**Hand-over after the visit to the home-appliance chain**

They want an own-brand robot that vacuums and mops, with a docking station that charges it, empties its dust and washes its mops. Their buyers live in flats with mostly hard floors and dislike handling dust and dirty pads every day. They plan for 50,000 sets a year.

What they need:

- The robot passes under furniture 100 mm off the floor and between chair legs 360 mm apart.
- It crosses door sills up to 12 mm high and never goes down a stair.
- It travels at 0.25 m/s or more, wipes a track at least 220 mm wide, and cleans for an hour on a charge in normal use.
- The station stands against a wall in a hallway niche: at most 450 mm wide and 450 mm high, and 500 mm deep with the robot parked.
- It takes at least 1.2 litres of dust, and 1.5 litres each of clean and dirty water, before anyone has to attend to it.
- One courier carries the boxed set, so robot and dry station together stay under 10 kg.
- Supply is 230 V with a rated input of 850 W. Many of these flats have sockets without an earth, so it must be safe on a two-pin plug.
- People will lift full water containers out of it and spill. No spill may reach live parts. It has to pass IEC 60335-1 and 60335-2-2.

The robot will often come home a little off line, and it must still charge, empty and wash without help.

Price: they will pay about 130 euros a set ex works. They would rather drop a comfort feature than go over. Processes and suppliers are ours to choose.

## Design

## What the flat asks of the robot

I take 3 kg for the robot and 6 kg for the dry station. The hardest moment for the drive is a 12 mm sill. With the whole 29.4 N on two 75 mm wheels, each carries 14.7 N at a lever of √(37.5² − 25.5²) = 27.5 mm, which needs 0.40 N m.

The hardest moment for the station is emptying. At 18 kPa the dust lid is pressed down with 0.018 × 118 × 210 = 446 N.

## Fitting three containers and a robot into the niche

| Choice | Taken | Alternative | Why it loses |
|---|---|---|---|
| Containers | above the robot's tail | behind the robot | 320 + 210 = 530 mm deep, over 500 |
| | | beside the bay | 350 + 118 = 468 mm wide, over 450 |
| Finding the way | wheel encoders, infrared | scanning turret | only 10 mm is left over a 90 mm body, and it costs more |
| Lifting the mops | ramp in the station | lifting motor | another drive to pay for |
| Robot's water | tank filled at the tap | refill by the station | another pump and a wet coupling |
| Station cover | 2.8 mm ABS | 0.8 mm steel | about 0.4 m² weighs 2.5 kg against 1.2 kg, which takes the set past 10 kg |

The 130 euro aim decides the lifting and refill rows.

The mops sit behind the wheels, so the robot parks tail first and only its rear half needs a roof.

## Coming home off line

The tyres stay on the floor inside the bay, and the caster in front of it, so the robot is level there. Guides catch tyres up to 12 mm off line and leave 1.5 mm of play. The tyres then stop against two sloped chocks, which turn the robot square.

Between the tyres a ramp rises 7.7 mm over 41 mm, about 11°, and lifts the pads over the basin's 9 mm dam. The pads turn as they climb, so their friction acts mostly sideways.

A soft cup on the bay's back wall closes round the stern's dust port. Sprung strips reach the charging plates on top, above the basin; the left strip stands on the shelf's wet side, but carries only 24 V.

## Drives and what they must turn

| Axis | Needs | Has |
|---|---|---|
| Wheel, 64:1 | 0.40 N m on the sill | 0.6 N m current limit |
| Mop, 50:1 | ⅔ × 0.8 × 3.6 N × 0.06 m = 0.12 N m on the washboard | 0.2 N m |
| Roller, 7.5:1 | to be tested | 0.05 N m, or 2.6 N at the blade tips |
| Side brush, 40:1 | to be tested | 0.03 N m, or 0.4 N at the bristle tips |

The 3.6 N on each pad is an estimate.

Three stages of 12 to 48 teeth turn 5,200 rpm into 81 rpm, or 0.32 m/s. At the current limit the last mesh carries 0.6 / 0.0144 = 42 N. Over 4.5 mm of face at module 0.6, with a form factor of 0.3, that is 51 MPa. Acetal yields near 65, so a single jam spares the teeth, though with little to spare. Fatigue isn't covered: each sill at 0.40 N m means 34 MPa, so the teeth need an endurance test, also warm, and a wider face if they fail.

The gearcase is also the suspension arm. It swings 23°, which lets the wheel drop 25 mm, and one case fits both sides. The output journal runs in a sintered bush. The roller runs in two sealed 688 bearings.

The roller head floats about a pin ahead of it and lies on its rubber scraper. On a hard floor its axis stands 18.2 mm up, so 19 mm blades bend by 0.8 mm. Each mop slides on a hexagon in its hollow motor shaft, pressed by a spring.

## Dust out, water in

Dirt goes from the roller through a flap into the bin. For emptying, an 800 W motor draws it out through a second flap, the stern duct and a 32 mm hose into the top of a bag. Ribs every 26 mm brace the dust container, and struts in the lid line up with them; their bending at 18 kPa must still be worked out.

Two peristaltic pumps of 0.25 l/min feed and drain the basin. It holds 253 × 145 × 6.5 mm = 0.24 litres, less what the washboard takes up, so it fills within a minute. The pumps shut when stopped, and the water containers have self-closing valves.

A wall on the shelf reaches 190 mm above the floor, and a skirt under the container tub hangs down to 180 mm, so they overlap by 10 mm between the wet side and the mains. A 14 mm wide cable slot breaks the wall from 14 mm above the shelf, so the spill tests must include a leaking hose there. The wet side drains into the basin.

## Materials and processes at 50,000 sets

| Pieces | Material | Process |
|---|---|---|
| Robot shells, containers, lids | ABS | injection moulding |
| Base, shelf, tub, cover round the mains | ABS V0 | injection moulding |
| Dust bin, slit lens | clear PC | injection moulding |
| Arm and gear cases, wheel gears | PA6-GF30 | injection moulding |
| Cluster gears, caster fork, roller cap | acetal | injection moulding |
| Pinions, roller drive gear, caster roller, brush hubs | PA6 | injection moulding |
| Tyres, roller blades | TPE | moulded over hub and core |
| Bin seal, throat boot, dock seal | EPDM, silicone | rubber moulding |
| Flaps, scraper, flat gaskets, pads | EPDM, foam, felt | die cutting |
| Mop spindles, caster stem | stainless steel | cold heading |
| Wash pipes | PVC | sawn tube |
| Charging plates, contact springs, pivot caps | brass, bronze, steel | stamping |

This volume pays for moulds, and they ask for draft: 0.6° on most hidden faces and 1° on most that show. Snap hooks on the bin lid and the roller guard have windows beside them, so those moulds need no slides. Both water containers come from one mould.

Motors, pumps, blower, battery, sensors, valves and bag are bought. I estimate 1.8 A in normal cleaning. Four cells of 2.6 Ah in series then last 2.6 / 1.8 = 1.4 hours, so I plan no second string.

## Leads that move and plugs that must not swap

Leads run under the deck, with free loops at the wheel arms and the roller head. Ribs fence them off the wheels. On each board, circuits with different pin-outs have plugs of different series or pole count. Those with the same pin-out, such as the station's two pumps, share a kind, so their leads must be marked. The five water hoses above the station's shelf are 7 × 10 mm silicone with a clip at each end.

## Building it and getting back in

Wheel modules, roller unit, caster and bumper are built aside. They go into the open chassis, followed by the board. The wired deck is plugged in and screwed on from below.

In the station the shelf is fitted out first, then the tub goes on, and the hoses are clipped while the sides are open. The cover follows, before the containers are set in, and lifts off again after six screws.

The user removes bin, tank, pads, washboard and roller by hand. The battery sits behind two screws.

## Against the hand-over note

| Target | Verdict |
|---|---|
| Under 100 mm furniture, between legs 360 mm apart | met: 90 mm high, 320 mm across; bristles fold |
| 12 mm sill | not met: the belly is only 12 mm up, the brush screws 11 mm and the roller guard 8.6 mm at its upper stop, so the highest sills scrape and take weight off the tyres; before release the body must ride more than 12 − 8.6 = 3.4 mm higher, for which the 10 mm above it leave room, with roller head, mops and bristles still reaching the floor and the docking heights raised to match; grip to be tested: torque suffices, but the edge asks for friction of 27.5 / 25.5 = 1.1, so the tread must hook on |
| Stairs | not met in reverse: no sensor looks down at the stern, so the robot could fall on someone; before release it needs a cliff sensor behind each wheel that stops it short of the edge, but does not take the station's black floor for a drop; forward to be tested: the front sensors look 23 mm ahead of the caster |
| 0.25 m/s | met: 0.32 m/s |
| 220 mm wiped | met: 244 mm, less a 4 mm strip between the pads |
| One hour | to be tested: 87 minutes at the estimated 1.8 A; 38 at full power |
| 450 × 450 × 500 mm | met: 398 wide, 403 high, at most 445 deep with bristles, plus about 40 for the cord's bend at the rear; opened lids reach about 650 high, so the buyer must be asked whether the niche is open above |
| 1.2 litres of dust | to be tested: the bag's outline gives about 1.4, but it may clog before it is full |
| 1.5 litres of water each | met: filling stops at 1.8 litres of dirty water; the clean container holds 2.6 |
| Under 10 kg | to be weighed: 3 + 6 = 9 kg is only an estimate |
| 230 V, 850 W, no earth | input to be measured: 800 W plus (19 W charging + 12 W pumps) / 0.85 = 37 W for the 24 V side makes 837 W, close to the limit on an assumed efficiency; if it runs over, the station board must pause charging and pumps during emptying. No earth: double-insulated motor, class II supply, but not met until the spill path below is closed |
| Off-line return | to be tested: caught within 12 mm |
| Spills, IEC 60335 | not met with the dust container out: the grille in the tub's floor then lies open right over the motor, so a spill can reach live parts; before release the motor's inlet must be roofed and raised above the deepest water a spill can leave there, with the dust container shaped to fit over it; the rest to be tested, also with the dust lid open |
| 130 euros | not costed: bought parts, mouldings, moulds and assembly must be priced before release, and a comfort feature dropped if they come to more; served by brushed drives, the ramp, the hand-filled tank and shared moulds |

The model still has the low body and its docking heights, and lacks the cliff sensors behind the wheels and the raised, roofed inlet of the station's motor.

Weak spots that remain:

- The pads cannot lift by themselves, so they must come off before the robot crosses a rug that should stay dry. Whether the buyer can live with that is an open question; if not, it needs the lifting motor.
- The robot's own small water tank, under 0.1 litres, still has to be filled by hand. This too is for the buyer to decide; the alternative is a refill pump and coupling in the station.
- Stronger mop springs would take weight off the tyres.
- Against a wall, the open lids lean on the wall instead of folding right back.

design.py (build123d, millimetres) builds the pieces and their assembly, and ends with product, the parts list, where each made piece names the folder of its shop programs. Its other words: bodies: what moves as one, the first standing still; joins: how the copies of a body hold; joints: a tree, each at 0 in the pose drawn; stops: copies that meet at the end of a range; couples: gears, screws, belts and cables; followers: pushed along until they touch; springs: their two ends; cables: drawn only; order: each copy with the way it comes from, and how far; show: about six seconds of the product at work; bends: pressed aside as the other moves; limbs: a latch, tab or flap that bends as part of its piece; yearly: how many are made in a year; spec: the ratings, loads, sizes and flows of such a product; drives: what moves each axis; tools: tool points with their payload. Part 1 of 5:

FILE: design.py
"""Robot vacuum and mop, parked in its emptying and washing station. The robot faces -y; its left is +x."""

from functools import cache
from math import acos, asin, atan2, copysign, cos, degrees, hypot, pi, radians, sin, sqrt, tan

from build123d import *


DRAFT, SHOW_DRAFT = 0.6, 1.0  # hidden faces, faces that show
WALL = 2.2
BOSS, PILOT, CLEAR = 6.2, 2.3, 3.2  # for 2.9 mm thread-forming screws
SMALL_BOSS, SMALL_PILOT, SMALL_CLEAR = 5.0, 1.7, 2.4  # for 2.2 mm thread-forming screws
EAR = 2.0  # thickness of every mounting lug
GLUE = 0.1  # thickness of a glue line
SIDES = (1, -1)  # left, right

# Robot body
RADIUS, TOP, RIM_Z = 160.0, 90.0, 26.0
BELLY, BELLY_R = 12.0, 118.0  # flat underside
STERN, STERN_Y = 22.0, (24.0, 33.0)  # underside raised over the mops
NOSE_R, SHOULDER_Y = 151.5, 50.0  # wall behind the bumper, and where the full width starts
DECK_Z, DECK_TOP, COVER_R, COVER_T = 82.0, 84.0, 153.0, 2.5
DECK_SCREWS, DECK_BOSS_Z = [(65, -74), (138, 45), (90, 116)], 72.0
MAGNETS = [(110, -80), (112, 85)]
BUTTON_Y, BUTTON_RIM, BUTTON_CAP, BUTTON_TRAVEL = -58.0, (55.0, 23.0), (49.0, 17.0), 0.3
SWITCH_AT, SPEAKER_AT = (-100, 56), (-112, 58)
EXHAUST_Y, EXHAUST_Z = range(61, 92, 6), (46.0, 74.0)

# Bumper; bearings are in degrees from straight ahead, positive to the left
BAND_TOP, BUMPER_END, BUMPER_TRAVEL, BUMPER_TURN = 34.0, 45.0, 4.0, 0.8
SLIT_Z, SLIT_POSTS, SLIT_END = (70.0, 78.0), (22.0, 53.0), 68.0
WINDOW_Y, WINDOW_Z = (-47.0, -17.0), (48.0, 73.0)
BUMPER_BOSSES, BUMPER_BOSS_R, BUMPER_RIBS, BUMPER_RIB_TOP = (28, 83.5), 155.2, (8, 48, 108), 60.0
GUIDES, GUIDE_D = [(70, -123), (141, -16)], 5.6
BUMPER_SPRING_X, BUMPER_SPRING_Y, BUMPER_SPRING_Z, PEG = 141.0, (-38.0, 16.0), 41.0, 3.0
VANE_X, GATE_Y, GATE_Z, GATE_BOSS_X = 62.0, -117.0, 43.0, 45.0

# Sensors
CLIFF_R, CLIFF_BEARINGS, CLIFF_Z, CLIFF_EAR = 141.5, ((14, -1), (68, -1)), 31.0, 12.5
EYE_Z, EYE_EAR = sum(SLIT_Z) / 2, 10.5
EYES = [(0, 145, EYE_Z), (38, 145, EYE_Z), (-38, 145, EYE_Z), (-78, 145, sum(WINDOW_Z) / 2), (180, 152, EYE_Z)]
CONTACT_BEARINGS, CONTACT_SCREW_R, CONTACT_TAB_R = (147, -147), 146.0, 136.0

# Station floor and bay
PLATE, GROUND_GAP, LIP_Y = 2.5, 0.5, -12.0
BAY_X, BAY_BACK, BAY_TOP, BAY_R = 175.0, 176.0, 118.0, 90.0
BASIN_X, DAM_Y, DAM_TOP, BASIN_TOP, LIP_TOP = 126.5, (29.0, 31.0), 9.0, 19.0, 1.3
WHEEL_PLAY, FUNNEL, FUNNEL_Y, CHOCK_Z, NOTCH_Y = 1.5, 10.5, (-10.0, 18.0), 15.0, 14.0

# Wheel modules
MODULE, BACKLASH = 0.6, 0.15
PINION, WHEEL_TEETH, SHIFT = 12, 48, 0.3
STAGE = MODULE * (PINION + WHEEL_TEETH) / 2
WHEEL_R, RIM_R, TYRE_W, TRACK = 37.5, 32.5, 18.0, 246.0
AXLE_Z = WHEEL_R  # tyres and caster stand on the floor, in the bay as outside it
ARM_X, ARM_SLOPE, ARM_DROP = 93.0, 16.0, 23.0
ARM_SPLIT, ARM_W, ARM_R, ARM_NOSE_R = 12.0, 19.0, 17.5, 14.5
ARM_LUG, ARM_EARS, ARM_EAR_D = (61.5, 20.0), [(6, 20.2), (36, 20.2)], 5.4
MOTOR_X, MOTOR_SCREW = 3 * STAGE, 8.5  # 370 motor: two M3 holes 17 apart
GEAR_Z = (2.5, 7.0, 11.5)  # the three planes of the train
WHEEL_MID = TRACK / 2 - ARM_X
HEX_AF, HEX_Z = 6.5, (24.2, 33.0)
SPRING_X, ANCHOR_Y = ARM_X + 8.5, 32.0
CRADLE_REACH, CAP_X, CAP_SCREW, CAP_T = 5.2, ARM_X + ARM_W + 5.4, 6.0, 2.0
DROP_SWITCH_Y, DROP_SWITCH_T, DROP_SWITCH_HOLE, DROP_SWITCH_TRAVEL = -73.0, 5.8, 3.25, 4.0

# Caster
CASTER_Y, TRAIL, CASTER_R, CASTER_W = -121.0, 7.0, 11.0, 16.0
CASTER_WELL, CASTER_ROOF, CASTER_TOP = 21.0, 29.0, 42.0
SKID_REACH, SKID_Z, SKID_SLOPE = 15.0, (4.0, 16.0), 42.0  # the fork's skids: ahead of the stem, above the floor, and degrees

# Side brushes
BRUSH_AT, BRUSH_R, BRUSH_SPREAD, BRUSH_POSE = (98.0, -89.0), 76.0, 126.0, {1: 45.0, -1: 162.0}
BRUSH_HUB_Z, BRUSH_DISH, BRUSH_CASE_Z, BRUSH_CASE_TURN = 15.0, 23.0, 27.0, 15.0
BRUSH_EARS, BRUSH_EAR_Z = [(14, 17), (14, -17), (47, 0)], 7.0

# Roller unit
ROLLER_Y, ROLLER_Z, ROLLER_R, ROLLER_X = -8.0, 21.7, 19.0, (-84.0, 70.0)
FRAME_X, FRAME_R, FRAME_FOOT, FRAME_SPLIT = (-88.0, 71.0), 22.5, -12.5, -5.0
FLOAT_AT, FLOAT, WEB_X, WEB_NOSE = (-47.0, 38.0), (-6.5, 4.0), 40.8, 4.5
FLOAT_ON_FLOOR = -5.2
SCRAPER, SCRAPER_Y, SCRAPER_DROP = (150.0, 3.2, 1.2), 17.0, 2.1
HOOD_X, HOOD_TOP, THROAT_X, THROAT_Z = (-50.0, 28.0), 44.0, (-42.0, 20.0), (22.0, 36.0)
HOOKS_X, HOOK_W, FRAME_EAR = (-64.0, 46.0), 7.6, 23.3
ROLLER_TEETH = (60, 24, 36)  # cluster wheel, cluster pinion, drive gear
IDLER_Y = MODULE * (ROLLER_TEETH[1] + ROLLER_TEETH[2]) / 2
ROLLER_MOTOR_Y, ROLLER_MOTOR_SCREW = IDLER_Y + MODULE * (PINION + ROLLER_TEETH[0]) / 2, 8.0  # 385 motor: two M2.5 holes 16 apart
GEARBOX_W, GEARBOX_SCREWS, SQUARE = 15.0, [(-20, 34), (20, 34)], 5.5
BEARING_SEAT, BEARING_STUB = 15.92, 8.06  # moulded tight for a 688 bearing, 8 x 16 x 5, which lies between two shoulders

# Mops, air, water and electrics
MOP_AT, MOP_FLOAT = (62.0, 92.0), (-3.0, 11.0)  # from the washboard; the floor is at 9
PAD_D, PAD_HOLE, PAD_Z, PAD_T, TAPE = 120.0, 14.0, DAM_TOP, 4.0, (72.0, 22.0, 0.8)
DISC_Z, DISC_T, MAGNET_T, MOP_SOCKET = PAD_Z + PAD_T, 2.4, 3.0, 6.0
MOP_CASE_Z, MOP_EARS, MOP_HEX, DRIP_AT = 42.5, [(10, 19.5), (10, -19.5)], 6.0, (80.0, 55.0)
SLEEVE_D, SLEEVE_Z, SPRING_SEAT_Z = 10.0, (26.2, 64.0), MOP_CASE_Z - 1.5  # the gear motor's hollow shaft
BIN_X, BIN_Y, BIN_WALL, FLAP_SEAT = 62.0, (19.8, 70.0), 1.8, 1.2
BIN_PEG, BIN_PEG_D, BIN_CATCH_Z, STRAP_X, STRAP_W = (50.0, 40.0), 5.0, 72.0, (62.3, 63.9), 17.0
STERN_FLOOR = STERN + WALL
PORT_Y, PORT_D, GASKET_D, GASKET_T = 72.5, 28.0, 38.0, 4.0
BLOWER_AT, BLOWER_EARS, BLOWER_EAR_Z = (18.5, 53.0), [(20, 32), (-20, 32)], -17.0
BLOWER_BARS, BLOWER_BAR_W = range(-9, 10, 6), 1.2
DUCT_AT, DUCT_Y = (-29.0, 45.0), 72.4
TANK_X, TANK_Y, TANK_R, TANK_Z = (-9.0, 64.0), (110.0, 145.0), 149.5, (31.7, DECK_Z)
FILLER_AT, FILLER_D, ELBOW_AT, ELBOW_D, TANK_DRAIN_AT = (50.0, 124.0), 16.0, (46.0, 124.0), 14.0, (14.0, 130.0)
SPIGOT, VALVE_SEAT, VALVE_WALL, VALVE_FLANGE = 9.0, 14.0, 2.5, 1.5
PUMP_AT, PUMP_EAR, PUMP_Z = (112.0, 58.0), 11.0, 36.0
PACK, PACK_Y, PACK_Z, PACK_SCREW_X = (71.0, 38.0, 38.0), -77.0, 16.0, 44.0
PACK_ROOF, PACK_SOCKET_AT, PACK_SOCKET = PACK_Z + PACK[2] + 0.3, (-42.0, -89.0), (8.0, 12.0, 10.0)
BOARD_X, BOARD_Y, BOARD_Z, BOARD_T, BOARD_SCREWS = 54.0, (-122.0, -44.0), 65.5, 1.6, [(33, -62), (33, -113)]

# Station
HALF_W, FRONT, KINK, BACK, TAPER, CORNER = 199.0, 8.0, 170.0, 280.0, 8.0, 22.0
BASE_TOP, SLEEVE_TOP, STEP_TOP, STEP_Y = 68.0, 353.0, 368.0, (174.0, 194.0)
SLEEVE_WALL, STATION_WALL, MOUTH_R = 2.8, 2.5, 11.0
VENT_Y, VENT_Z, VENT_PITCH, VENT_D, VENT_GRID = 66.0, 130.0, 7.0, 2.6, (9, 31)
SHELF_TOP, SHELF_BOSS = BAY_TOP + STATION_WALL, 128.0
SHELF_SCREWS, FEET_FRONT, FEET_REAR = [(185, 70), (170, 190), (70, 262)], (157.0, 30.0), (160.0, 252.0)
WELL_Z, WELL_TOP, POSTS = 250.0, 340.0, [(160, 42), (160, 160)]
WELL_FLOOR = WELL_Z + STATION_WALL
SLEEVE_SCREWS = [(-57.5, 40), (63, 40), (-150, 241), (-50, 241), (50, 241), (150, 241)]
PIT_Y, SUCTION_Y, VALVE_Y, FAN_Z = 196.0, 100.0, 130.0, (126.4, 246.4)
FEED_PIPE, DRAIN_PIPE, SPILL_PIPE, PIPE_L, PIPE_D = (20.0, 168.0), (38.0, 167.0), (82.0, 164.0), 120.0, 8.0
LEVEL_AT, PROBE_AT, PROBE_EAR, PROBE_Z, SHELF_DRAIN_AT = (124.0, 238.0), (60.0, 168.0), 12.0, 6.5, (116.0, 130.0)
PRESENCE_AT, PRESENCE_EAR, PRESENCE_Z = [(-160.0, 196.0), (124.0, 198.0)], 12.0, WELL_Z - 7
PARTITION, PARTITION_TOP, SKIRT_Z, CABLE_SLOT = [(-55, 10), (-55, 150), (8, 150), (8, 181), (HALF_W, 181)], 190.0, 180.0, (104.0, 118.0)
TUBE, TUBE_BEND, TUBE_SEAT, NIPPLE_L = (7.0, 10.0), 30.0, 10.5, 12.0  # bore and outside of the water hoses
STATION_PUMPS, STATION_PUMP_EAR = [(10, 62), (86, 62)], 20.0
SUPPLY_AT, SUPPLY_EAR, RELAY_AT, RELAY_EAR = (-115.0, 236.0), 55.0, (-112.0, 172.0), 24.0
CONTROL_AT, CONTROL, CONTROL_SCREW = (50.0, 230.0), (76.0, 50.0), (33.0, 20.0)
GLAND_AT, CORD_END, BEACON_AT, BEACON_EAR, LEAF_R = (-140.0, 205.0), (-40.0, BACK + 34, 18.0), (0.0, 170.0, EYE_Z), (-14.0, 3.0), 168.0
TRAY_X, TRAY_Y, TRAY_FLOOR, TRAY_TOP = BASIN_X - 1, (DAM_Y[1] + 0.5, 157.0), PLATE + 1.8, 8.5
GUTTER_TOP, GUTTER_TURN = 12.5, 140.0

# Sockets of the two boards: edge, place along it, and pins
SOCKETS = {
    "deck": ("front", 0, 8), "pump": ("left", -49.5, 2), "speaker": ("right", -49.5, 2), "blower": ("left", -88.5, 4), "battery": ("right", -88.5, 3),
    "roller": ("rear", 13.1, 2), "main switch": ("rear", -13.3, 2), "charging": ("rear", -37, 2),
    **{f"{side} {name}": place for s, side in zip(SIDES, ("left", "right")) for name, place in {
        "front cliff": ("front", s * 20, 3), "gate": ("front", s * 42, 3), "brush": (side, -108.5, 2), "drop": (side, -101, 3),
        "side cliff": (side, -66, 3), "mop": (side, -57.3, 2), "wheel": ("rear", s * 25, 5)}.items()},
}
CONTROL_SOCKETS = {
    "beacon": ("front", -20, 5), "contacts": ("front", -8, 2), "clean pump": ("front", 2, 2), "dirty pump": ("front", 13, 2), "probe": ("front", 23, 2),
    "relay": ("right", -7, 2), "supply": ("right", 7, 3), "dirty tank": ("left", -7, 3), "level": ("left", 7, 3), "dust container": ("rear", -20, 3),
}
EDGES = {"front": (0, -1), "rear": (0, 1), "left": (1, 0), "right": (-1, 0)}
# On each board, sockets of one series and pin count have one pin-out. Those not listed are JST PH
SERIES = {
    **dict.fromkeys(("battery", "main switch", "blower"), "VH"), "roller": "Micro-Fit", **dict.fromkeys(("charging", "contacts", "supply"), "SPOX"),
    **dict.fromkeys(("speaker", "left drop", "right drop", "probe"), "PicoBlade"),
}
PITCH = {"PH": 2.0, "VH": 3.96, "Micro-Fit": 3.0, "SPOX": 2.5, "PicoBlade": 1.25}  # JST PH and VH; Molex Micro-Fit 3.0, Mini-SPOX and PicoBlade
SOCKET_PEG_D, SOCKET_PEG_AT = 3.0, (SOCKETS["roller"][1], BOARD_Y[1] - 4.6)  # hole for the peg of the Micro-Fit socket

# Containers and their lids
RIM_TOP, CONTAINER_H, CONTAINER_Y, CONTAINER_R = 399.0, 143.5, 19.5, 18.0
DUST = dict(width=118.0, length=210.0, overhang=2.4, edge=5.0, spines=(14, 38))
WATER = dict(width=106.0, length=198.0, overhang=6.0, edge=11.0, spines=(20,))
DUST_X, CLEAN_X, DIRTY_X = -123.0, 2.0, 124.0
LID_TOP, LID_ROUND, LID_TAIL, KNUCKLE, KNUCKLE_GAP, KNUCKLE_X = 4.0, 0.8, 6.0, 2.3, 2.6, 18.7
LATCH_OPEN, LATCH_W, LATCH_H, CATCH_Z = 35.0, 44.0, 40.0, -20.0
FRAMES_Y, FRAME_DEPTH = range(-78, 79, 26), 8.0  # ribs that brace the dust container against 18 kPa
RISER, RISER_PLAN, SPOUT_H, SPOUT_SOCKET, SPOUT_MOUTH = 63.0, (36.0, 33.0), 68.0, 8.0, (48.0, 26.0)
COLLAR, BAG_Z, MOTOR_FILTER = (56.0, 64.0, 2.2), 18.0, (40.8, 49.2, 10.0)


def lean(height, draft=DRAFT):
    return abs(height) * tan(radians(draft))


def turned(point, angle, about=(0, 0)):
    u, v, a = point[0] - about[0], point[1] - about[1], radians(angle)
    return about[0] + u * cos(a) - v * sin(a), about[1] + u * sin(a) + v * cos(a)


def pairs(*points):
    """The points on the left, then their mirror images on the right."""
    return [(s * x, y) for s in SIDES for x, y in points]


def bearing(angle, r):
    return turned((0, -r), angle)


def plan_of(place, points):
    """Where points of a placed unit lie, seen from above."""
    return [tuple((place * Pos(*p)).position)[:2] for p in points]


def on_arm(u, v):
    """y and z of the point u along a wheel arm and v below its centre line."""
    y, z = turned((-u, -v), -ARM_SLOPE)
    return y, AXLE_Z + z


PIVOT, HOOK, MOTOR_AT = on_arm(*ARM_LUG), on_arm(ARM_LUG[0], -ARM_LUG[1]), on_arm(MOTOR_X, 0)
DROP_SWITCH_Z = MOTOR_AT[1] - DROP_SWITCH_T / 2
DROP_SWITCH_SCREWS = pairs((SPRING_X - DROP_SWITCH_HOLE, DROP_SWITCH_Y))
CRADLES = [(ARM_X - 1.8, -1, PIVOT), (ARM_X + ARM_W + 1.8, 1, PIVOT), (WEB_X + 3.4, 1, FLOAT_AT)]  # rib, side of its screw, pin
CRADLE_SCREWS = [(x + 3.6 * way, y - CRADLE_REACH, z + 2.1) for x, way, (y, z) in CRADLES[::2]]  # the cradles that the load presses its pin into
CAP_SCREWS, CAP_Z = pairs(*((CAP_X, PIVOT[0] + s * CAP_SCREW) for s in SIDES)), PIVOT[1] + 2.1
ARM = {s: Plane((s * ARM_X, 0, AXLE_Z), (0, -cos(radians(ARM_SLOPE)), sin(radians(ARM_SLOPE))), (s, 0, 0)).location for s in SIDES}
FRAME = Pos(0, ROLLER_Y, ROLLER_Z)
GEARBOX = Plane.YZ.location * Pos(ROLLER_Y, ROLLER_Z, FRAME_X[1])
BRUSH_DRIVE = {s: Pos(s * BRUSH_AT[0], BRUSH_AT[1], BRUSH_CASE_Z) * Rot(Z=270 - s * (90 - BRUSH_CASE_TURN)) for s in SIDES}
MOP_DRIVE = {s: Pos(s * MOP_AT[0], MOP_AT[1], MOP_CASE_Z) * Rot(Z=90 - s * 90) for s in SIDES}
CLIFFS = [Pos(*bearing(s * a, CLIFF_R), CLIFF_Z) * Rot(Z=s * a + (0 if s * way > 0 else 180)) for s in SIDES for a, way in CLIFF_BEARINGS]
EYE_PLACES = [Pos(*bearing(a, r), z) * Rot(Z=a) for a, r, z in EYES]
BLOWER = Pos(BLOWER_AT[0], PORT_Y, BLOWER_AT[1])
PUMP_SCREWS = [(PUMP_AT[0], PUMP_AT[1] + s * PUMP_EAR) for s in SIDES]
CONTROL_SCREWS = [(CONTROL_AT[0] + a * CONTROL_SCREW[0], CONTROL_AT[1] + b * CONTROL_SCREW[1]) for a in SIDES for b in SIDES]
UNIT_SCREWS = [
    *[(x + s * STATION_PUMP_EAR, y) for x, y in STATION_PUMPS for s in SIDES],
    *[(SUPPLY_AT[0] + s * SUPPLY_EAR, SUPPLY_AT[1]) for s in SIDES],
    *[(RELAY_AT[0] + s * RELAY_EAR, RELAY_AT[1]) for s in SIDES],
    (PROBE_AT[0], PROBE_AT[1] - PROBE_EAR),
]
LEAF_SCREWS = [bearing(a, LEAF_R + 9) for a in CONTACT_BEARINGS]
PRESENCE_SCREWS = [(x, y + PRESENCE_EAR) for x, y in PRESENCE_AT]
PIPES = [(*FEED_PIPE, GUTTER_TOP + 8), (*DRAIN_PIPE, GUTTER_TOP + 12), (*SPILL_PIPE, GUTTER_TOP + 8)]
ASTERN = Plane((0, 0, 0), (-1, 0, 0), (0, 1, 0)).location  # z along +y, y up


# Sketches


def rect(x0, x1, y0, y1, r=0):
    with BuildSketch() as sketch:
        with Locations(((x0 + x1) / 2, (y0 + y1) / 2)):
            if r:
                RectangleRounded(abs(x1 - x0), abs(y1 - y0), r)
            else:
                Rectangle(abs(x1 - x0), abs(y1 - y0))
    return sketch.sketch


def centred(width, length, r=0):
    return rect(-width / 2, width / 2, -length / 2, length / 2, r)


def discs(points, d):
    with BuildSketch() as sketch:
        with Locations(*points):
            Circle(d / 2)
    return sketch.sketch


def disc(d, x=0, y=0):
    return discs([(x, y)], d)


def outline(*points):
    area = sum(a[0] * b[1] - a[1] * b[0] for a, b in zip(points, points[1:] + points[:1]))
    with BuildSketch() as sketch:
        Polygon(*(points if area > 0 else points[::-1]), align=None)
    return sketch.sketch


def hexagon(across_flats):
    with BuildSketch() as sketch:
        RegularPolygon(across_flats / 2, 6, major_radius=False)
    return sketch.sketch


def belt(*circles):
    """The outline wrapped round a chain of circles (x, y, r)."""
    with BuildSketch() as sketch:
        for (x0, y0, r0), (x1, y1, r1) in zip(circles, circles[1:]):
            way, spread = atan2(y1 - y0, x1 - x0), acos((r0 - r1) / hypot(x1 - x0, y1 - y0))
            touch = lambda x, y, r, s: (x + r * cos(way + s * spread), y + r * sin(way + s * spread))
            add(outline(touch(x0, y0, r0, -1), touch(x1, y1, r1, -1), touch(x1, y1, r1, 1), touch(x0, y0, r0, 1)))
        for x, y, r in circles:
            add(disc(2 * r, x, y))
    return sketch.sketch


def pill(length, width):
    return belt(((width - length) / 2, 0, width / 2), ((length - width) / 2, 0, width / 2))


def teeth(count, shift=0.0, gap_first=False):
    """A 20 degree involute spur gear, with a tooth or a gap on +x."""
    pressure, pitch = radians(20), MODULE * count / 2
    base, tip, root = pitch * cos(pressure), pitch + MODULE * (1 + shift), pitch - MODULE * (1.25 - shift)
    involute = lambda a: tan(a) - a
    half = lambda r: (MODULE * (pi / 2 + 2 * shift * tan(pressure)) - BACKLASH / 2) / (2 * pitch) + involute(pressure) - involute(acos(min(base / r, 1)))
    start, edges = max(base, root), []
    for k in range(count):
        middle = 2 * pi * (k + 0.5 * gap_first) / count
        at = lambda r, s, ahead=0: (r * cos(middle + ahead + s * half(r)), r * sin(middle + ahead + s * half(r)))
        flank = (start, start + 0.4 * (tip - start), tip)
        edges += [Edge.make_three_point_arc(*(at(r, s) for r in flank)) for s in SIDES]
        edges += [Edge.make_line(at(tip, -1), at(tip, 1)), Edge.make_line(at(root, 1), at(root, -1, 2 * pi / count))]
        if root < base:
            edges += [Edge.make_line(at(root, s), at(base, s)) for s in SIDES]
    face = Face(Wire(edges))
    return face if face.normal_at().Z > 0 else -face


# Features; each works on the part that is being built


def rise(sketch, z0, z1, draft=DRAFT, mode=Mode.ADD, on=Plane.XY):
    """Extrudes a sketch, or a list of them, from z0 to z1, narrowing toward z1."""
    faces = [f if f.normal_at().Z > 0 else -f for s in (sketch if isinstance(sketch, list) else [sketch]) for f in s.faces()]
    solids = extrude(faces, abs(z1 - z0), taper=draft, mode=Mode.PRIVATE).solids()
    add([on.location * Pos(0, 0, z0) * (s if z1 > z0 else s.mirror(Plane.XY)) for s in solids], mode=mode)


def sink(sketch, z0, z1, draft=DRAFT, on=Plane.XY):
    rise(sketch, z0, z1, draft, Mode.SUBTRACT, on)


def posts(points, d, root, tip, draft=DRAFT, mode=Mode.ADD):
    """Drafted round bosses or cores, d across at the tip."""
    rise(discs(points, d + 2 * lean(tip - root, draft)), root, tip, draft, mode)


def cores(points, d, mouth, end, draft=DRAFT):
    posts(points, d, mouth, end, draft, Mode.SUBTRACT)


def pilots(points, d, mouth, end):
    """Drafted holes for thread-forming screws, d across where the thread bites."""
    sink(discs(points, d + 0.1), mouth, end)


def holes(points, d, z0, z1, on=Plane.XY):
    sink(discs(points, d), z0, z1, 0, on)


def ribs(boxes, root, tip, both=False, draft=DRAFT):
    """Drafted ribs (x0, x1, y0, y1 at the tip); both: on the right side too."""
    g = lean(tip - root, draft)
    rise([rect(s * (x0 - g), s * (x1 + g), y0 - g, y1 + g) for s in SIDES[: 1 + both] for x0, x1, y0, y1 in boxes], root, tip, draft)


def spin(profile, at=((0, 0),), mode=Mode.ADD):
    """Revolves a profile of (r, z) points about an upright axis at each place."""
    solid = revolve(Plane.XZ * outline(*profile), Axis.Z, mode=Mode.PRIVATE)
    add([Pos(*p) * solid for p in at], mode=mode)


def rod(d, z0, z1, on=Plane.XY, at=(0, 0)):
    rise(disc(d, *at), z0, z1, 0, on=on)


def slab(x0, x1, y0, y1, z0, z1, r=0, mode=Mode.ADD):
    rise(rect(x0, x1, y0, y1, r), z0, z1, 0, mode)


def lugs(points, to, z, d=7.0, hole=CLEAR):
    """Mounting lugs of a bought unit, each reaching back to a point of its body."""
    rise([belt((x, y, d / 2), (*to(x, y), d / 2)) for x, y in points], z, z + EAR, 0)
    holes(points, hole, z, z + EAR)


# Robot: body


@cache
def hull(depth):
    """The robot's outside (depth 0), the room inside it (1), or a surface between."""
    mix = lambda outer, inner: [(a + (c - a) * depth, b + (d - b) * depth) for (a, b), (c, d) in zip(outer, inner)]
    high, floor = TOP + 1 + depth, BELLY + WALL
    nose = mix([(0, BELLY), (BELLY_R, BELLY), (NOSE_R, RIM_Z), (NOSE_R - 0.7, high), (0, high)], [(0, floor), (BELLY_R - 0.4, floor), (NOSE_R - 2.9, RIM_Z + 1.2), (NOSE_R - 2.2, high), (0, high)])
    tail = mix([(0, STERN), (RADIUS - 6, STERN), (RADIUS, RIM_Z), (RADIUS - 0.7, high), (0, high)], [(0, STERN_FLOOR), (RADIUS - 6.7, STERN_FLOOR), (RADIUS - 3, RIM_Z + 0.7), (RADIUS - 2.3, high), (0, high)])
    shoulder = mix([(SHOULDER_Y, RIM_Z - 6), (SHOULDER_Y + 0.8, high + 1)], [(SHOULDER_Y + 3.1, RIM_Z - 6), (SHOULDER_Y + 2.3, high + 1)])
    slope = mix([(STERN_Y[0], BELLY), (STERN_Y[1], STERN)], [(STERN_Y[0] - 1, floor), (STERN_Y[1] - 1, STERN_FLOOR)])
    with BuildPart() as rear:
        spin(tail)
        sink(outline(*shoulder, (-200, high + 1), (-200, RIM_Z - 6)), -200, 200, 0, Plane.YZ)
    with BuildPart() as body:
        spin(nose)
        sink(outline((slope[0][0], 0), *slope, (200, slope[1][1]), (200, 0)), -200, 200, 0, Plane.YZ)
        add(rear.part)
        dish = BRUSH_DISH + 2.3 * depth
        spin([(0, 0), (64, 0), (64, dish - 18), (17, dish), (0, dish)], pairs(BRUSH_AT), Mode.SUBTRACT)
    return body.part


@cache
def make_chassis():
    floor, roof = BELLY + WALL, PACK_ROOF
    pack_y = (PACK_Y - PACK[1] / 2 - 0.8, PACK_Y + PACK[1] / 2 + 0.8)
    pocket = lambda grow: rect(PACK_SOCKET_AT[0] - 5 - grow, -30, pack_y[0] - grow, PACK_SOCKET_AT[1] + 7.5 + grow, 1.8 + grow)
    flat = lambda place, sketch: Pos(0, 0, -place.position.Z) * place * sketch
    cliff_screws = [plan_of(place, [(CLIFF_EAR, 0)])[0] for place in CLIFFS]
    brush_screws = [p for s in SIDES for p in plan_of(BRUSH_DRIVE[s], BRUSH_EARS)]
    mop_screws = [p for s in SIDES for p in plan_of(MOP_DRIVE[s], MOP_EARS)]
    blower_screws, blower_seat = plan_of(BLOWER, BLOWER_EARS), BLOWER_AT[1] + BLOWER_EAR_Z
    anchors, gates, pack_screws = pairs((SPRING_X, ANCHOR_Y)), pairs((GATE_BOSS_X, GATE_Y)), pairs((PACK_SCREW_X, PACK_Y))
    landing = turned(on_arm(*ARM_EARS[1]), -ARM_DROP, PIVOT)
    web_stop = turned((FLOAT_AT[0] - WEB_NOSE - lean(FLOAT_AT[1] + WEB_NOSE - ROLLER_Z - FRAME_SPLIT), ROLLER_Z + FRAME_SPLIT), FLOAT[0], FLOAT_AT)
    with BuildPart() as chassis:
        slab(-170, 170, -170, 170, 0, TOP)
        add(hull(1), mode=Mode.SUBTRACT)
        # notches for the bumper's tabs and the wall sensor
        sink([rect(s * (GUIDES[0][0] - 12), s * (GUIDES[0][0] + 12), -155, -116) for s in SIDES] + [rect(s * 139, s * 156, -46, 2.5) for s in SIDES], TOP + 1, RIM_Z + 2)
        # battery well, caster well and the board's posts
        rise(rect(-PACK_SCREW_X - 7.6, PACK_SCREW_X + 7.6, pack_y[0] - 2.8, pack_y[1] + 2.8, 5), BELLY, PACK_Z + WALL)
        rise(rect(-PACK[0] / 2 - 3, PACK[0] / 2 + 3, pack_y[0] - WALL, pack_y[1] + WALL, 4), PACK_Z, roof + WALL)
        rise(pocket(WALL), PACK_Z, roof + WALL)
        posts(pack_screws, SMALL_BOSS, PACK_Z, PACK_Z + 7)
        posts([(0, CASTER_Y)], 2 * (CASTER_WELL + WALL), BELLY, CASTER_ROOF + WALL)
        posts([(0, CASTER_Y)], 9, CASTER_ROOF, CASTER_TOP)
        posts(gates, SMALL_BOSS, BELLY, GATE_Z)
        posts(pairs(BOARD_SCREWS[0]), BOSS, roof, BOARD_Z)
        posts(pairs(BOARD_SCREWS[1]), 7.2, BELLY, BOARD_Z)
        posts(pairs(*DECK_SCREWS), 9.6, BELLY, DECK_BOSS_Z)
        # stringers, pivot cradles, spring anchors and stops of the moving modules
        ribs([(ARM_X - 3.2, ARM_X - 1.4, -27, 37)], BELLY, 58, both=True)
        ribs([(ARM_X - 3.2, ARM_X - 1.4, PIVOT[0], -26)], BELLY, 30, both=True)
        for x, _, (y, z) in CRADLES:
            ribs([(x - 1.4, x + 1.4, y - CRADLE_REACH, y + CRADLE_REACH)], BELLY, z + 2.1, both=True)
        for screw_x, screw_y, top in CRADLE_SCREWS:
            posts(pairs((screw_x, screw_y)), BOSS, BELLY, top)
        posts(CAP_SCREWS, BOSS, BELLY, CAP_Z)
        posts(anchors, 8.4, BELLY, HOOK[1] - 3.3)
        posts(anchors, GUIDE_D, HOOK[1] - 4, HOOK[1] + 3.3)
        ribs([(ARM_X + 1, ARM_X + 10, landing[0] - 1.2, landing[0] + 1.2)], BELLY, landing[1] - ARM_EAR_D / 2, both=True)
        ribs([(SPRING_X - 6, SPRING_X + 6, DROP_SWITCH_Y - 1.4, DROP_SWITCH_Y + 1.4)], BELLY, DROP_SWITCH_Z, both=True)
        posts(DROP_SWITCH_SCREWS, SMALL_BOSS, BELLY, DROP_SWITCH_Z)
        posts(pairs((SPRING_X + DROP_SWITCH_HOLE, DROP_SWITCH_Y)), 2, DROP_SWITCH_Z - 1, DROP_SWITCH_Z + 4)
        ribs([(WEB_X - 2.4, WEB_X + 1, web_stop[0] - 2.4, web_stop[0] - 0.03)], BELLY, web_stop[1] + 3, both=True)
        # bumper guides and spring pegs
        posts(pairs(*GUIDES), 8.6, BELLY, BAND_TOP - EAR - 0.1)
        posts(pairs(*GUIDES), GUIDE_D, BAND_TOP - EAR - 1, BAND_TOP + 0.2)
        posts(pairs((BUMPER_SPRING_X, BUMPER_SPRING_Y[0])), PEG, BELLY, BUMPER_SPRING_Z + 4)
        # seats of sensors, gear motors, blower, duct, bin, tank, pump and speaker
        rise([flat(place, centred(18.4, 9.4, 2)) for place in CLIFFS], BELLY, CLIFF_Z)
        posts(cliff_screws, SMALL_BOSS + 2.6, BELLY, CLIFF_Z)
        posts(brush_screws, BOSS, BELLY, BRUSH_CASE_Z + BRUSH_EAR_Z)
        posts(mop_screws, BOSS, STERN, MOP_CASE_Z)
        posts(pairs(MOP_AT), 23, STERN, MOP_CASE_Z)
        posts(blower_screws, BOSS, STERN, blower_seat)
        posts(PUMP_SCREWS, BOSS, STERN, PUMP_Z)
        posts(pairs(DRIP_AT), 5.6, STERN, STERN + 5)
        posts(pairs(DRIP_AT), 3, STERN + 4, STERN + 10)
        posts([SPEAKER_AT], 31, STERN, STERN + 6)
        ribs([(BLOWER_AT[0] - 12, BLOWER_AT[0] + 12, PORT_Y + 8, PORT_Y + 9.6), (DUCT_AT[0] - 9, DUCT_AT[0] + 9, PORT_Y + 12, PORT_Y + 13.6)], STERN, DUCT_AT[1] - 13)
        ribs([(BIN_X - 0.4, BIN_X + 1.2, 36, 60), (BIN_X - 12, BIN_X - 6, BIN_Y[1] - 0.4, BIN_Y[1] + 1.2)], STERN, STERN + 10, both=True)
        spin([(0, STERN), (BIN_PEG_D / 2 + 0.1, STERN), (BIN_PEG_D / 2, STERN_FLOOR + 3), (0.8, STERN_FLOOR + 7), (0, STERN_FLOOR + 7)], pairs(BIN_PEG))
        ribs([(TANK_X[0] - 1.4, TANK_X[0] + 0.2, 118, 138), (TANK_X[1] - 0.2, TANK_X[1] + 1.4, 115, 120), (TANK_X[1] - 0.2, TANK_X[1] + 1.4, 128, 131)], STERN, TANK_Z[0] + 8)
        ribs([(0, 24, TANK_Y[0] - 1.4, TANK_Y[0] + 0.2), (0, 24, TANK_Y[1] - 0.2, TANK_Y[1] + 1.4)], STERN, TANK_Z[0] + 8)
        ribs([(x - 0.8, x + 0.8, TANK_Y[0] - 1, TANK_Y[1] + 1) for x in (2, 22)], STERN, TANK_Z[0])
        posts([ELBOW_AT], ELBOW_D + 3.4, STERN, STERN_FLOOR + 1.2)
        holes([ELBOW_AT], ELBOW_D + 2 * GLUE, STERN_FLOOR, STERN_FLOOR + 1.2)
        add(hull(0), mode=Mode.INTERSECT)
        # top of the wall: deck seat, and notches for sensors and charging plates
        sink(disc(2 * COVER_R + 1.4), TOP + 1, DECK_Z)
        sink([flat(place, rect(-8, 8, -9, 0)) for place in EYE_PLACES[:3]], DECK_Z + 1, SLIT_Z[0] - 1)
        sink([Rot(Z=a) * rect(-6.5, 6.5, -RADIUS - 2, -RADIUS + 4) for a in CONTACT_BEARINGS], TOP + 1, DECK_TOP - 0.2)
        # openings in the floor
        sink(rect(FRAME_X[0] - 0.6, -FRAME_X[0] + 0.6, ROLLER_Y - 34, STERN_Y[0] - 2.4, 1), floor + 1, BELLY - 1, 0)
        wheel_way = [(ARM_X - 0.4, -43.5), (TRACK / 2 + 11, -43.5), (TRACK / 2 + 11, 38.5), (TRACK / 2 - 10.5, 38.5), (TRACK / 2 - 10.5, 21), (ARM_X - 0.4, 21)]
        sink([outline(*[(s * x, y) for x, y in wheel_way]) for s in SIDES], STERN_FLOOR + 1, BELLY - 1, 0)
        sink(rect(-PACK_SCREW_X - 5.4, PACK_SCREW_X + 5.4, pack_y[0] - 0.6, pack_y[1] + 0.6, 3), BELLY - 1, PACK_Z)
        sink(rect(-PACK[0] / 2 - 0.8, PACK[0] / 2 + 0.8, *pack_y, 2), PACK_Z, roof)
        sink(pocket(0), PACK_Z, roof)
        cores([(0, CASTER_Y)], 2 * CASTER_WELL, BELLY - 1, CASTER_ROOF)
        cores(pairs(*DECK_SCREWS), 6.6, BELLY - 1, DECK_BOSS_Z - EAR)
        cores(pairs(BOARD_SCREWS[1]), 4.2, BELLY - 1, BOARD_Z - 11)
        cores(anchors, 4.8, BELLY - 1, HOOK[1] - 8)
        sink([flat(place, centred(15.2, 6.2, 1)) for place in CLIFFS], CLIFF_Z, BELLY - 1)
        cores(pairs(MOP_AT), 19, MOP_CASE_Z, STERN - 1)
        holes(pairs(BRUSH_AT), 10, BELLY, BRUSH_CASE_Z)
        holes([(0, CASTER_Y)], 4.15, CASTER_ROOF, CASTER_TOP)
        sink(Pos(*PACK_SOCKET_AT) * centred(PACK_SOCKET[0] + 0.2, PACK_SOCKET[1] + 0.2), roof, roof + WALL, 0)
        cores(pairs(DRIP_AT), 2.4, STERN, STERN + 3.5)
        holes(pairs(DRIP_AT), 1.3, STERN, STERN + 10)
        holes([TANK_DRAIN_AT], 5, STERN, STERN_FLOOR)  # lets out what drips from the tank
        holes([SPEAKER_AT], 28.1, STERN_FLOOR, STERN + 6)
        grille_holes = [turned((SPEAKER_AT[0] + 5.2 * k, SPEAKER_AT[1]), a, SPEAKER_AT) for k in (1, 2) for a in range(0, 360, 60 // k)]
        holes([SPEAKER_AT] + grille_holes, 3.5, STERN, STERN_FLOOR)
        # seats of the pins, the blower and the duct
        for x, _, (y, z) in CRADLES:
            for s in SIDES:
                sink(belt((y, z, 2.08), (y, z + 4, 2.15)), s * (x - 2), s * (x + 2), 0, Plane.YZ)
        holes([BLOWER_AT], 56.2, -PORT_Y - 7, -PORT_Y - 11, Plane.XZ)
        holes([DUCT_AT], 33, -PORT_Y - 11, -PORT_Y - 15, Plane.XZ)
        # emptying port, rear window and exhaust slots
        holes([DUCT_AT], 31.7, -RADIUS + 12, -RADIUS - 1, Plane.XZ)
        sink(rect(-8, 8, EYE_Z - 3, EYE_Z + 3, 2), -RADIUS + 4, -RADIUS - 1, 0, Plane.XZ)
        sink([rect(y - 1.4, y + 1.4, *EXHAUST_Z, 1.2) for y in EXHAUST_Y], RADIUS, 126, on=Plane.YZ)
        # screw holes
        holes(pairs(*DECK_SCREWS), CLEAR, DECK_BOSS_Z - EAR, DECK_BOSS_Z)
        for screw_x, screw_y, top in CRADLE_SCREWS:
            pilots(pairs((screw_x, screw_y)), PILOT, top, top - 12)
        pilots(CAP_SCREWS, PILOT, CAP_Z, CAP_Z - 12)
        pilots(pairs(*BOARD_SCREWS), PILOT, BOARD_Z, BOARD_Z - 9.3)
        pilots(anchors, PILOT, HOOK[1] + 3.3, HOOK[1] - 6)
        pilots(pairs(*GUIDES), PILOT, BAND_TOP + 0.2, BAND_TOP - 9)
        pilots(brush_screws, PILOT, BRUSH_CASE_Z + BRUSH_EAR_Z, BRUSH_DISH + 2)
        pilots(mop_screws, PILOT, MOP_CASE_Z, STERN_FLOOR)
        pilots(blower_screws, PILOT, blower_seat, STERN_FLOOR)
        pilots(PUMP_SCREWS, PILOT, PUMP_Z, STERN_FLOOR)
        pilots(DROP_SWITCH_SCREWS, SMALL_PILOT, DROP_SWITCH_Z, DROP_SWITCH_Z - 8)
        holes(cliff_screws, SMALL_PILOT, CLIFF_Z, CLIFF_Z - 6.5)
        pilots(gates, SMALL_PILOT, GATE_Z, GATE_Z - 12)
        holes(pack_screws, SMALL_PILOT, PACK_Z, PACK_Z + 5.5)
    return chassis.part


def eye_screw(place):
    return plan_of(place, [(EYE_EAR, 0)])[0]


def bin_opening(grow):
    middle = sum(BIN_Y) / 2
    straps = rect(-STRAP_X[1] - 0.6 - grow, STRAP_X[1] + 0.6 + grow, middle - STRAP_W / 2 - 0.6 - grow, middle + STRAP_W / 2 + 0.6 + grow)
    return [rect(-BIN_X - 0.5 - grow, BIN_X + 0.5 + grow, BIN_Y[0] - 0.25 - grow, BIN_Y[1] + 0.5 + grow, 8.3 + grow), straps]


@cache
def make_deck():
    contact_screws = [bearing(a, CONTACT_SCREW_R) for a in CONTACT_BEARINGS]
    arm_stop = on_arm(ARM_EARS[0][0], -ARM_EARS[0][1])
    float_stop = turned((ROLLER_Y + FRAME_R - 2, ROLLER_Z + HOOD_TOP), FLOAT[1], FLOAT_AT)
    button, switch = Pos(0, BUTTON_Y), Pos(*SWITCH_AT)
    with BuildPart() as deck:
        with BuildSketch() as plan:
            Circle(RADIUS - 2.8)
            add(rect(-RADIUS, RADIUS, -RADIUS, SHOULDER_Y + 3.5), mode=Mode.SUBTRACT)
            Circle(COVER_R - 0.5)
        rise(plan.sketch, DECK_Z, DECK_TOP, 0)
        # the dark rim round the button
        rise(button * pill(*BUTTON_RIM), DECK_TOP, TOP)
        sink(button * pill(BUTTON_CAP[0] + 0.8, BUTTON_CAP[1] + 0.8), TOP, DECK_Z)
        # collars of the bin and the tank, magnet cups, switch recess, stiffening ribs and stops
        rise(bin_opening(1.8), DECK_Z, DECK_Z - 5)
        sink(bin_opening(0), DECK_TOP, DECK_Z - 5)
        rise(tank_plan(-2.1), DECK_Z, DECK_Z - 3)
        sink(tank_plan(-0.5), DECK_TOP, DECK_Z - 3)
        posts(pairs(*MAGNETS), 9, DECK_Z, DECK_TOP - 4.5)
        holes(pairs(*MAGNETS), 6 + 2 * GLUE, DECK_TOP, DECK_TOP - 3)
        rise(switch * centred(30, 24, 4), DECK_Z, DECK_Z - 2)
        sink(switch * centred(25, 19, 2), DECK_TOP, DECK_Z)
        sink(switch * centred(19.2, 12.9), DECK_Z, DECK_Z - 2, 0)
        ribs([(ARM_X + 0.6, ARM_X + 3.2, arm_stop[0] - 6, arm_stop[0] + 6)], DECK_Z, arm_stop[1] + ARM_EAR_D / 2, both=True)
        ribs([(-22, -2, float_stop[0] - 2, float_stop[0])], DECK_Z, float_stop[1])
        ribs([(-84, 84, -38.6, -37.4), (-0.6, 0.6, -136, -72), (-0.6, 0.6, -38, BIN_Y[0] - 2)], DECK_Z, DECK_Z - 3.5)
        ribs([(ARM_X + 1.3, ARM_X + 2.5, -40, 40)], DECK_Z, DECK_Z - 3.5, both=True)
        ribs([(ARM_X + 1.3, ARM_X + 2.5, -22, 28)], DECK_Z, DECK_Z - 18, both=True)  # fences the leads off the springs and wheels
        # screw bosses, and slots for the charging plates' tabs
        posts(pairs(*DECK_SCREWS) + contact_screws, BOSS, DECK_Z, DECK_BOSS_Z)
        pilots(pairs(*DECK_SCREWS), PILOT, DECK_BOSS_Z, DECK_Z)
        pilots(contact_screws, PILOT, DECK_TOP, DECK_BOSS_Z)
        for place in EYE_PLACES:
            posts([eye_screw(place)], SMALL_BOSS, DECK_Z, place.position.Z + EAR)
            holes([eye_screw(place)], SMALL_PILOT, place.position.Z + EAR, min(DECK_Z, place.position.Z + 20))
        sink([Rot(Z=a) * rect(-3, 3, -CONTACT_TAB_R - 1.2, -CONTACT_TAB_R + 1) for a in CONTACT_BEARINGS], DECK_TOP, DECK_Z)
    return deck.part


@cache
def make_top_cover():
    with BuildPart() as cover:
        spin([(0, TOP), (COVER_R, TOP), (COVER_R + 0.1, DECK_TOP + 1), (COVER_R - 1.6, DECK_TOP + 1), (COVER_R - 1.7, TOP - COVER_T), (0, TOP - COVER_T)])
        fillet(cover.edges().filter_by(GeomType.CIRCLE).group_by(Axis.Z)[-1], 1)
        # bearing ribs, magnet seats and finger notch
        spin([(93.3, TOP - 1), (94.7, TOP - 1), (94.6, DECK_TOP), (93.4, DECK_TOP)])
        sink(rect(-BIN_X - 6, BIN_X + 6, BIN_Y[0], TANK_Y[0] - 10), DECK_TOP - 1, TOP - COVER_T)
        posts(pairs(*MAGNETS), 9, TOP - 1, DECK_TOP)
        holes(pairs(*MAGNETS), 6 + 2 * GLUE, DECK_TOP, DECK_TOP + 3)
        cores([(0, COVER_R + 14)], 40, TOP, DECK_TOP)
        sink(Pos(0, BUTTON_Y) * pill(BUTTON_RIM[0] + 0.4, BUTTON_RIM[1] + 0.4), TOP - COVER_T, TOP, 0)
    return cover.part


BUTTON_FLANGE = [z - BOARD_Z - BOARD_T for z in (DECK_Z - 1.8, DECK_Z - 0.4)]


@cache
def make_button():
    """Origin on the main board's top, over the switch."""
    top, (low, high) = TOP - BOARD_Z - BOARD_T, BUTTON_FLANGE
    with BuildPart() as button:
        rise(pill(*BUTTON_CAP), high, top)
        fillet(button.edges().group_by(Axis.Z)[-1], 0.8)
        # the flange that keeps it under the deck, and a stem that sits on the switch's 3.8 mm square plunger
        rise(pill(BUTTON_CAP[0] + 3, BUTTON_CAP[1] + 3), low, high)
        sink(pill(BUTTON_CAP[0] - 3, BUTTON_CAP[1] - 3), low, top - 1.8, SHOW_DRAFT)
        posts([(0, 0)], 7.4, top - 1, 4.3, SHOW_DRAFT)
        sink(centred(4.05, 4.05), 4.3, 7.3, SHOW_DRAFT)
        cores([(0, 0)], 2.8, 7.3, top - 1.8, SHOW_DRAFT)
    return button.part


def front_half():
    sink(rect(-200, 200, BUMPER_END - 0.8, 200), TOP + 1, RIM_Z - 1)


def bumper_inside(z):
    return RADIUS - 2.8 + (z - BAND_TOP) * lean(1)


def slit_openings():
    """Each pane of the slit as (from, to) in x, and the outer pane in y."""
    first, second = (RADIUS * sin(radians(a)) for a in SLIT_POSTS)
    return [(-first + 1, first - 1), (first + 1, second - 1), (-second + 1, -first - 1)], (bearing(SLIT_POSTS[1] + 1.7, RADIUS)[1], bearing(SLIT_END, RADIUS)[1])

@cache
def make_bumper():
    bosses = [bearing(s * a, BUMPER_BOSS_R) for s in SIDES for a in BUMPER_BOSSES]
    ahead, aside = slit_openings()
    with BuildPart() as bumper:
        spin([(bumper_inside(BAND_TOP), BAND_TOP), (RADIUS, BAND_TOP), (RADIUS - lean(TOP - BAND_TOP), TOP), (bumper_inside(TOP), TOP)])
        fillet(bumper.edges().filter_by(GeomType.CIRCLE).group_by(Axis.Z)[-1].sort_by(SortBy.RADIUS)[-1], 1)
        front_half()
        with BuildPart(mode=Mode.ADD):  # ribs that pass a knock on to the chassis
            ribs([(x - 0.6, x + 0.6, -RADIUS, -80) for x in BUMPER_RIBS], BAND_TOP, BUMPER_RIB_TOP, both=True)
            rise(disc(2 * RADIUS - 3), 0, TOP, 0, Mode.INTERSECT)
            cores([(0, -BUMPER_TRAVEL)], 2 * (NOSE_R - 0.05), BUMPER_RIB_TOP, BAND_TOP)
        posts(bosses, SMALL_BOSS + 0.4, BAND_TOP, BAND_TOP + 8)
        holes(bosses, SMALL_PILOT, BAND_TOP, BAND_TOP + 6.5)
        sink([rect(*x, SLIT_Z[0] - 0.4, SLIT_Z[1] + 0.4) for x in ahead], RADIUS + 1, 90, on=Plane.XZ)
        for s in SIDES:
            sink(rect(*aside, SLIT_Z[0] - 0.2, SLIT_Z[1] + 0.2), s * RADIUS, s * 120, on=Plane.YZ)
        sink(rect(*WINDOW_Y, *WINDOW_Z, 1.5), -RADIUS, -140, on=Plane.YZ)
    return bumper.part


@cache
def make_bumper_retainer():
    """The grey lower strip; its four slotted tabs carry the bumper on the chassis, where it slides back and swings about the front pair."""
    low, front, side = BAND_TOP - EAR, GUIDES[0], GUIDES[1]
    with BuildPart() as retainer:
        # tabs
        tabs = [[(front[0] - 9, -RADIUS), (front[0] + 9, -RADIUS), (front[0] + 9, front[1] + 6), (front[0] - 9, front[1] + 6)],
                [(side[0] - 6.8, -30), (RADIUS, -30), (RADIUS, -3), (side[0] + 3, -3), (side[0] + 3, BUMPER_SPRING_Y[1] + 4), (side[0] - 6.8, BUMPER_SPRING_Y[1] + 4)]]
        rise([outline(*[(s * x, y) for x, y in tab]) for s in SIDES for tab in tabs], low, BAND_TOP, 0)
        rise(disc(2 * RADIUS - 2), 0, TOP, 0, Mode.INTERSECT)
        with BuildPart(mode=Mode.ADD):
            spin([(RADIUS, BAND_TOP), (RADIUS - 0.1, RIM_Z + 1.4), (RADIUS - 1.1, RIM_Z), (RADIUS - 2.1, RIM_Z), (RADIUS - 2.2, low), (RADIUS - 3.8, low), (RADIUS - 3.8, BAND_TOP)])
            front_half()
        # The side slots end with the stroke. They are skewed, so that a knock on one side or flank takes that side back alone
        r, sway = GUIDE_D / 2 + 0.15, (side[1] - front[1]) * sin(radians(BUMPER_TURN))
        skew = [(0, -0.15), (sway, 0.15 - BUMPER_TRAVEL), (0, 0.15 - BUMPER_TRAVEL), (-sway, -0.15)]
        sink([belt((x, y - 0.15, r), (x, y - BUMPER_TRAVEL - 0.35, r)) for x, y in pairs(front)], low, BAND_TOP, 0)
        sink([offset(outline(*[(s * (side[0] + u), side[1] + v) for u, v in skew]), r, mode=Mode.PRIVATE) for s in SIDES], low, BAND_TOP, 0)
        holes([bearing(s * a, BUMPER_BOSS_R) for s in SIDES for a in BUMPER_BOSSES], SMALL_CLEAR, low, BAND_TOP)
        posts(pairs((BUMPER_SPRING_X, BUMPER_SPRING_Y[1])), PEG, low, BUMPER_SPRING_Z + 4)
        ribs([(VANE_X - 0.6, VANE_X + 0.6, GATE_Y - 10, GATE_Y - 2)], low, GATE_Z - 1.5, both=True)
    return retainer.part


@cache
def make_slit_lens():
    low, high = SLIT_Z[0] - 3, SLIT_Z[1] + 3
    with BuildPart() as lens:
        spin([(bumper_inside(low) - GLUE, low), (bumper_inside(high) - GLUE, high), (bumper_inside(low) - 1.65, high), (bumper_inside(low) - 1.5, low)])
        slab(-200, 200, bearing(SLIT_END + 1.5, RADIUS)[1], 200, 0, TOP, mode=Mode.SUBTRACT)
    return lens.part


@cache
def make_window():
    """Built on the bumper's curve, on the robot's right."""
    with BuildPart() as flange:
        spin([(bumper_inside(BAND_TOP) - 1.3, BAND_TOP), (bumper_inside(BAND_TOP) - GLUE, BAND_TOP), (bumper_inside(TOP) - GLUE, TOP), (bumper_inside(TOP) - 1.3, TOP)])
        rise(rect(WINDOW_Y[0] - 2, WINDOW_Y[1] + 2, WINDOW_Z[0] - 2, WINDOW_Z[1] + 2, 2), -RADIUS, -140, 0, Mode.INTERSECT, Plane.YZ)
    with BuildPart() as window:
        spin([(bumper_inside(BAND_TOP) - 0.5, BAND_TOP), (RADIUS - 0.3, BAND_TOP), (RADIUS - 0.3 - lean(TOP - BAND_TOP), TOP), (bumper_inside(TOP) - 0.5, TOP)])
        rise(rect(WINDOW_Y[0] + 0.2, WINDOW_Y[1] - 0.2, WINDOW_Z[0] + 0.2, WINDOW_Z[1] - 0.2, 1.4), -RADIUS, -140, 0, Mode.INTERSECT, Plane.YZ)
        add(flange.part)
    return window.part


PACK_COVER = (2 * PACK_SCREW_X + 10, PACK[1] + 2)


@cache
def make_battery_cover():
    """Origin under the pack.."""
    low = BELLY - PACK_Z
    with BuildPart() as cover:
        rise(centred(*PACK_COVER, 3), low, 0)
        sink(centred(PACK_COVER[0] - 3.2, PACK_COVER[1] - 3.2, 1.4), 0, low + 1.8)
        ribs([(x - 0.6, x + 0.6, 1 - PACK_COVER[1] / 2, PACK_COVER[1] / 2 - 1) for x in (10, 28)], low + 1, 0, both=True)
        posts(pairs((PACK_SCREW_X, 0)), 8.6, low + 1, 0)
        cores(pairs((PACK_SCREW_X, 0)), 5.2, low, -EAR)
        holes(pairs((PACK_SCREW_X, 0)), SMALL_CLEAR, -EAR, 0)
    return cover.part


# Robot: wheel modules. z runs outward along the axle, x from the axle to the motor.


def arm_plan(inset):
    return belt((0, 0, ARM_R - inset), (2 * STAGE, 0, ARM_R - inset), (MOTOR_X, 0, ARM_NOSE_R - inset))


def arm_lugs():
    return [belt((ARM_LUG[0], s * ARM_LUG[1], 4.5), (MOTOR_X, s * 9, 5)) for s in SIDES]


ARM_SCREWS = [(u, s * v) for s in SIDES for u, v in ARM_EARS]
GEAR_PINS, PIN_SEAT, AXLE_SEAT = [(2 * STAGE, 0), (STAGE, 0)], 1.0, 3.0
ARM_PINS = [(ARM_LUG[0], s * ARM_LUG[1]) for s in SIDES]


@cache
def make_arm_case():
    with BuildPart() as case:
        rise(arm_plan(0), 0, ARM_SPLIT)
        rise(arm_lugs(), 0, 4)
        rise([belt((u, v, ARM_EAR_D / 2), (u, v * 0.8, ARM_EAR_D / 2)) for u, v in ARM_SCREWS], 0, ARM_SPLIT)
        sink(arm_plan(1.8), ARM_SPLIT, 2)
        posts([(0, 0)], 5.6, 1, GEAR_Z[2] - 0.2)
        posts([(STAGE, 0)], 5.2, 1, GEAR_Z[1] - 0.2)
        posts([(2 * STAGE, 0)], 5.2, 1, GEAR_Z[0] - 0.2)
        holes([(0, 0)], 2.98, AXLE_SEAT, ARM_SPLIT)
        holes(GEAR_PINS, 1.98, PIN_SEAT, ARM_SPLIT)
        holes([(MOTOR_X, 0)], 6.5, 0, 2)
        holes([(MOTOR_X, s * MOTOR_SCREW) for s in SIDES], CLEAR, 0, 2)
        holes(ARM_PINS, 3.96, 0, 4)
        pilots(ARM_SCREWS, SMALL_PILOT, ARM_SPLIT, 5.5)
        cores(ARM_SCREWS, SMALL_CLEAR, 0, 5.5)
    return case.part


@cache
def make_arm_cover():
    roof = ARM_W - 2
    with BuildPart() as cover:
        rise(arm_plan(lean(ARM_SPLIT)), ARM_SPLIT, ARM_W)
        rise(arm_lugs(), ARM_SPLIT, ARM_SPLIT + 4)
        rise([belt((u, v, 2.5), (u, v * 0.8, 2.5)) for u, v in ARM_SCREWS], ARM_SPLIT, ARM_SPLIT + EAR, 0)
        posts(ARM_PINS, 7.6, ARM_SPLIT + 3, ARM_W)
        sink(arm_plan(1.8), ARM_SPLIT, roof)
        posts([(0, 0)], 16, roof + 1, HEX_Z[0] - 0.5)
        posts([(STAGE, 0)], 5.2, roof + 1, GEAR_Z[1] + 9.2)
        posts([(2 * STAGE, 0)], 5.2, roof + 1, GEAR_Z[0] + 9.2)
        posts(GEAR_PINS, 5.2, roof + 1, ARM_W + 1.2)
        holes([(0, 0)], 11.96, roof - 1, HEX_Z[0])
        holes(GEAR_PINS, 2.1, GEAR_Z[2], ARM_W + 0.1)
        cores(GEAR_PINS[:1], 2.4, GEAR_Z[2], GEAR_Z[2] + 2)
        holes(ARM_PINS, 4.1, ARM_SPLIT, ARM_W)
        holes(ARM_SCREWS, SMALL_CLEAR, ARM_SPLIT, ARM_W)
    return cover.part


@cache
def make_cluster_gear():
    with BuildPart() as gear:
        rise(teeth(WHEEL_TEETH, -SHIFT, True), 0, 4, 0)
        spin([(3, 0), (11.6, 0), (11.5, 2), (3.1, 2)], mode=Mode.SUBTRACT)
        rise(teeth(PINION, SHIFT), 4, 9, 0)
        holes([(0, 0)], 2.15, 0, 9)
    return gear.part


@cache
def make_wheel_gear():
    low = GEAR_Z[2]
    with BuildPart() as gear:
        rise(teeth(WHEEL_TEETH, -SHIFT, True), low, low + 5, 0)
        spin([(3.9, low), (11.4, low), (11.3, low + 2.8), (4, low + 2.8)], mode=Mode.SUBTRACT)
        rod(7.85, low + 5, HEX_Z[0])
        rise(hexagon(HEX_AF + 0.1), *HEX_Z)
        holes([(0, 0)], 3.2, low, 19.4)
        pilots([(0, 0)], PILOT, HEX_Z[1], 23.5)
    return gear.part


def pinion(bore, width):
    with BuildPart() as gear:
        rise(teeth(PINION, SHIFT), 0, width, 0)
        holes([(0, 0)], bore - 0.05, 0, width)
    return gear.part


@cache
def make_wheel_pinion():
    return pinion(2, 4.2)


@cache
def make_wheel_hub():
    inner, outer, face = WHEEL_MID - TYRE_W / 2, WHEEL_MID + TYRE_W / 2, HEX_Z[1]
    with BuildPart() as hub:
        spin([(0, face + EAR), (RIM_R - 2.2, face + EAR), (RIM_R - 2.1, outer), (RIM_R - 0.1, outer), (RIM_R, face + EAR), (RIM_R - 0.2, inner), (RIM_R - 2, inner),
              (RIM_R - 2.2, face), (5.9, face), (5.8, HEX_Z[0] + 0.1), (0, HEX_Z[0] + 0.1)])
        rise([Rot(Z=a) * rect(5, RIM_R - 1.5, -0.75, 0.75) for a in range(0, 360, 60)], face, face - 6)
        sink(hexagon(HEX_AF + 0.2), HEX_Z[0], face)
        holes([(0, 0)], CLEAR, face, face + EAR)
    return hub.part


TREAD_BLOCKS = 24
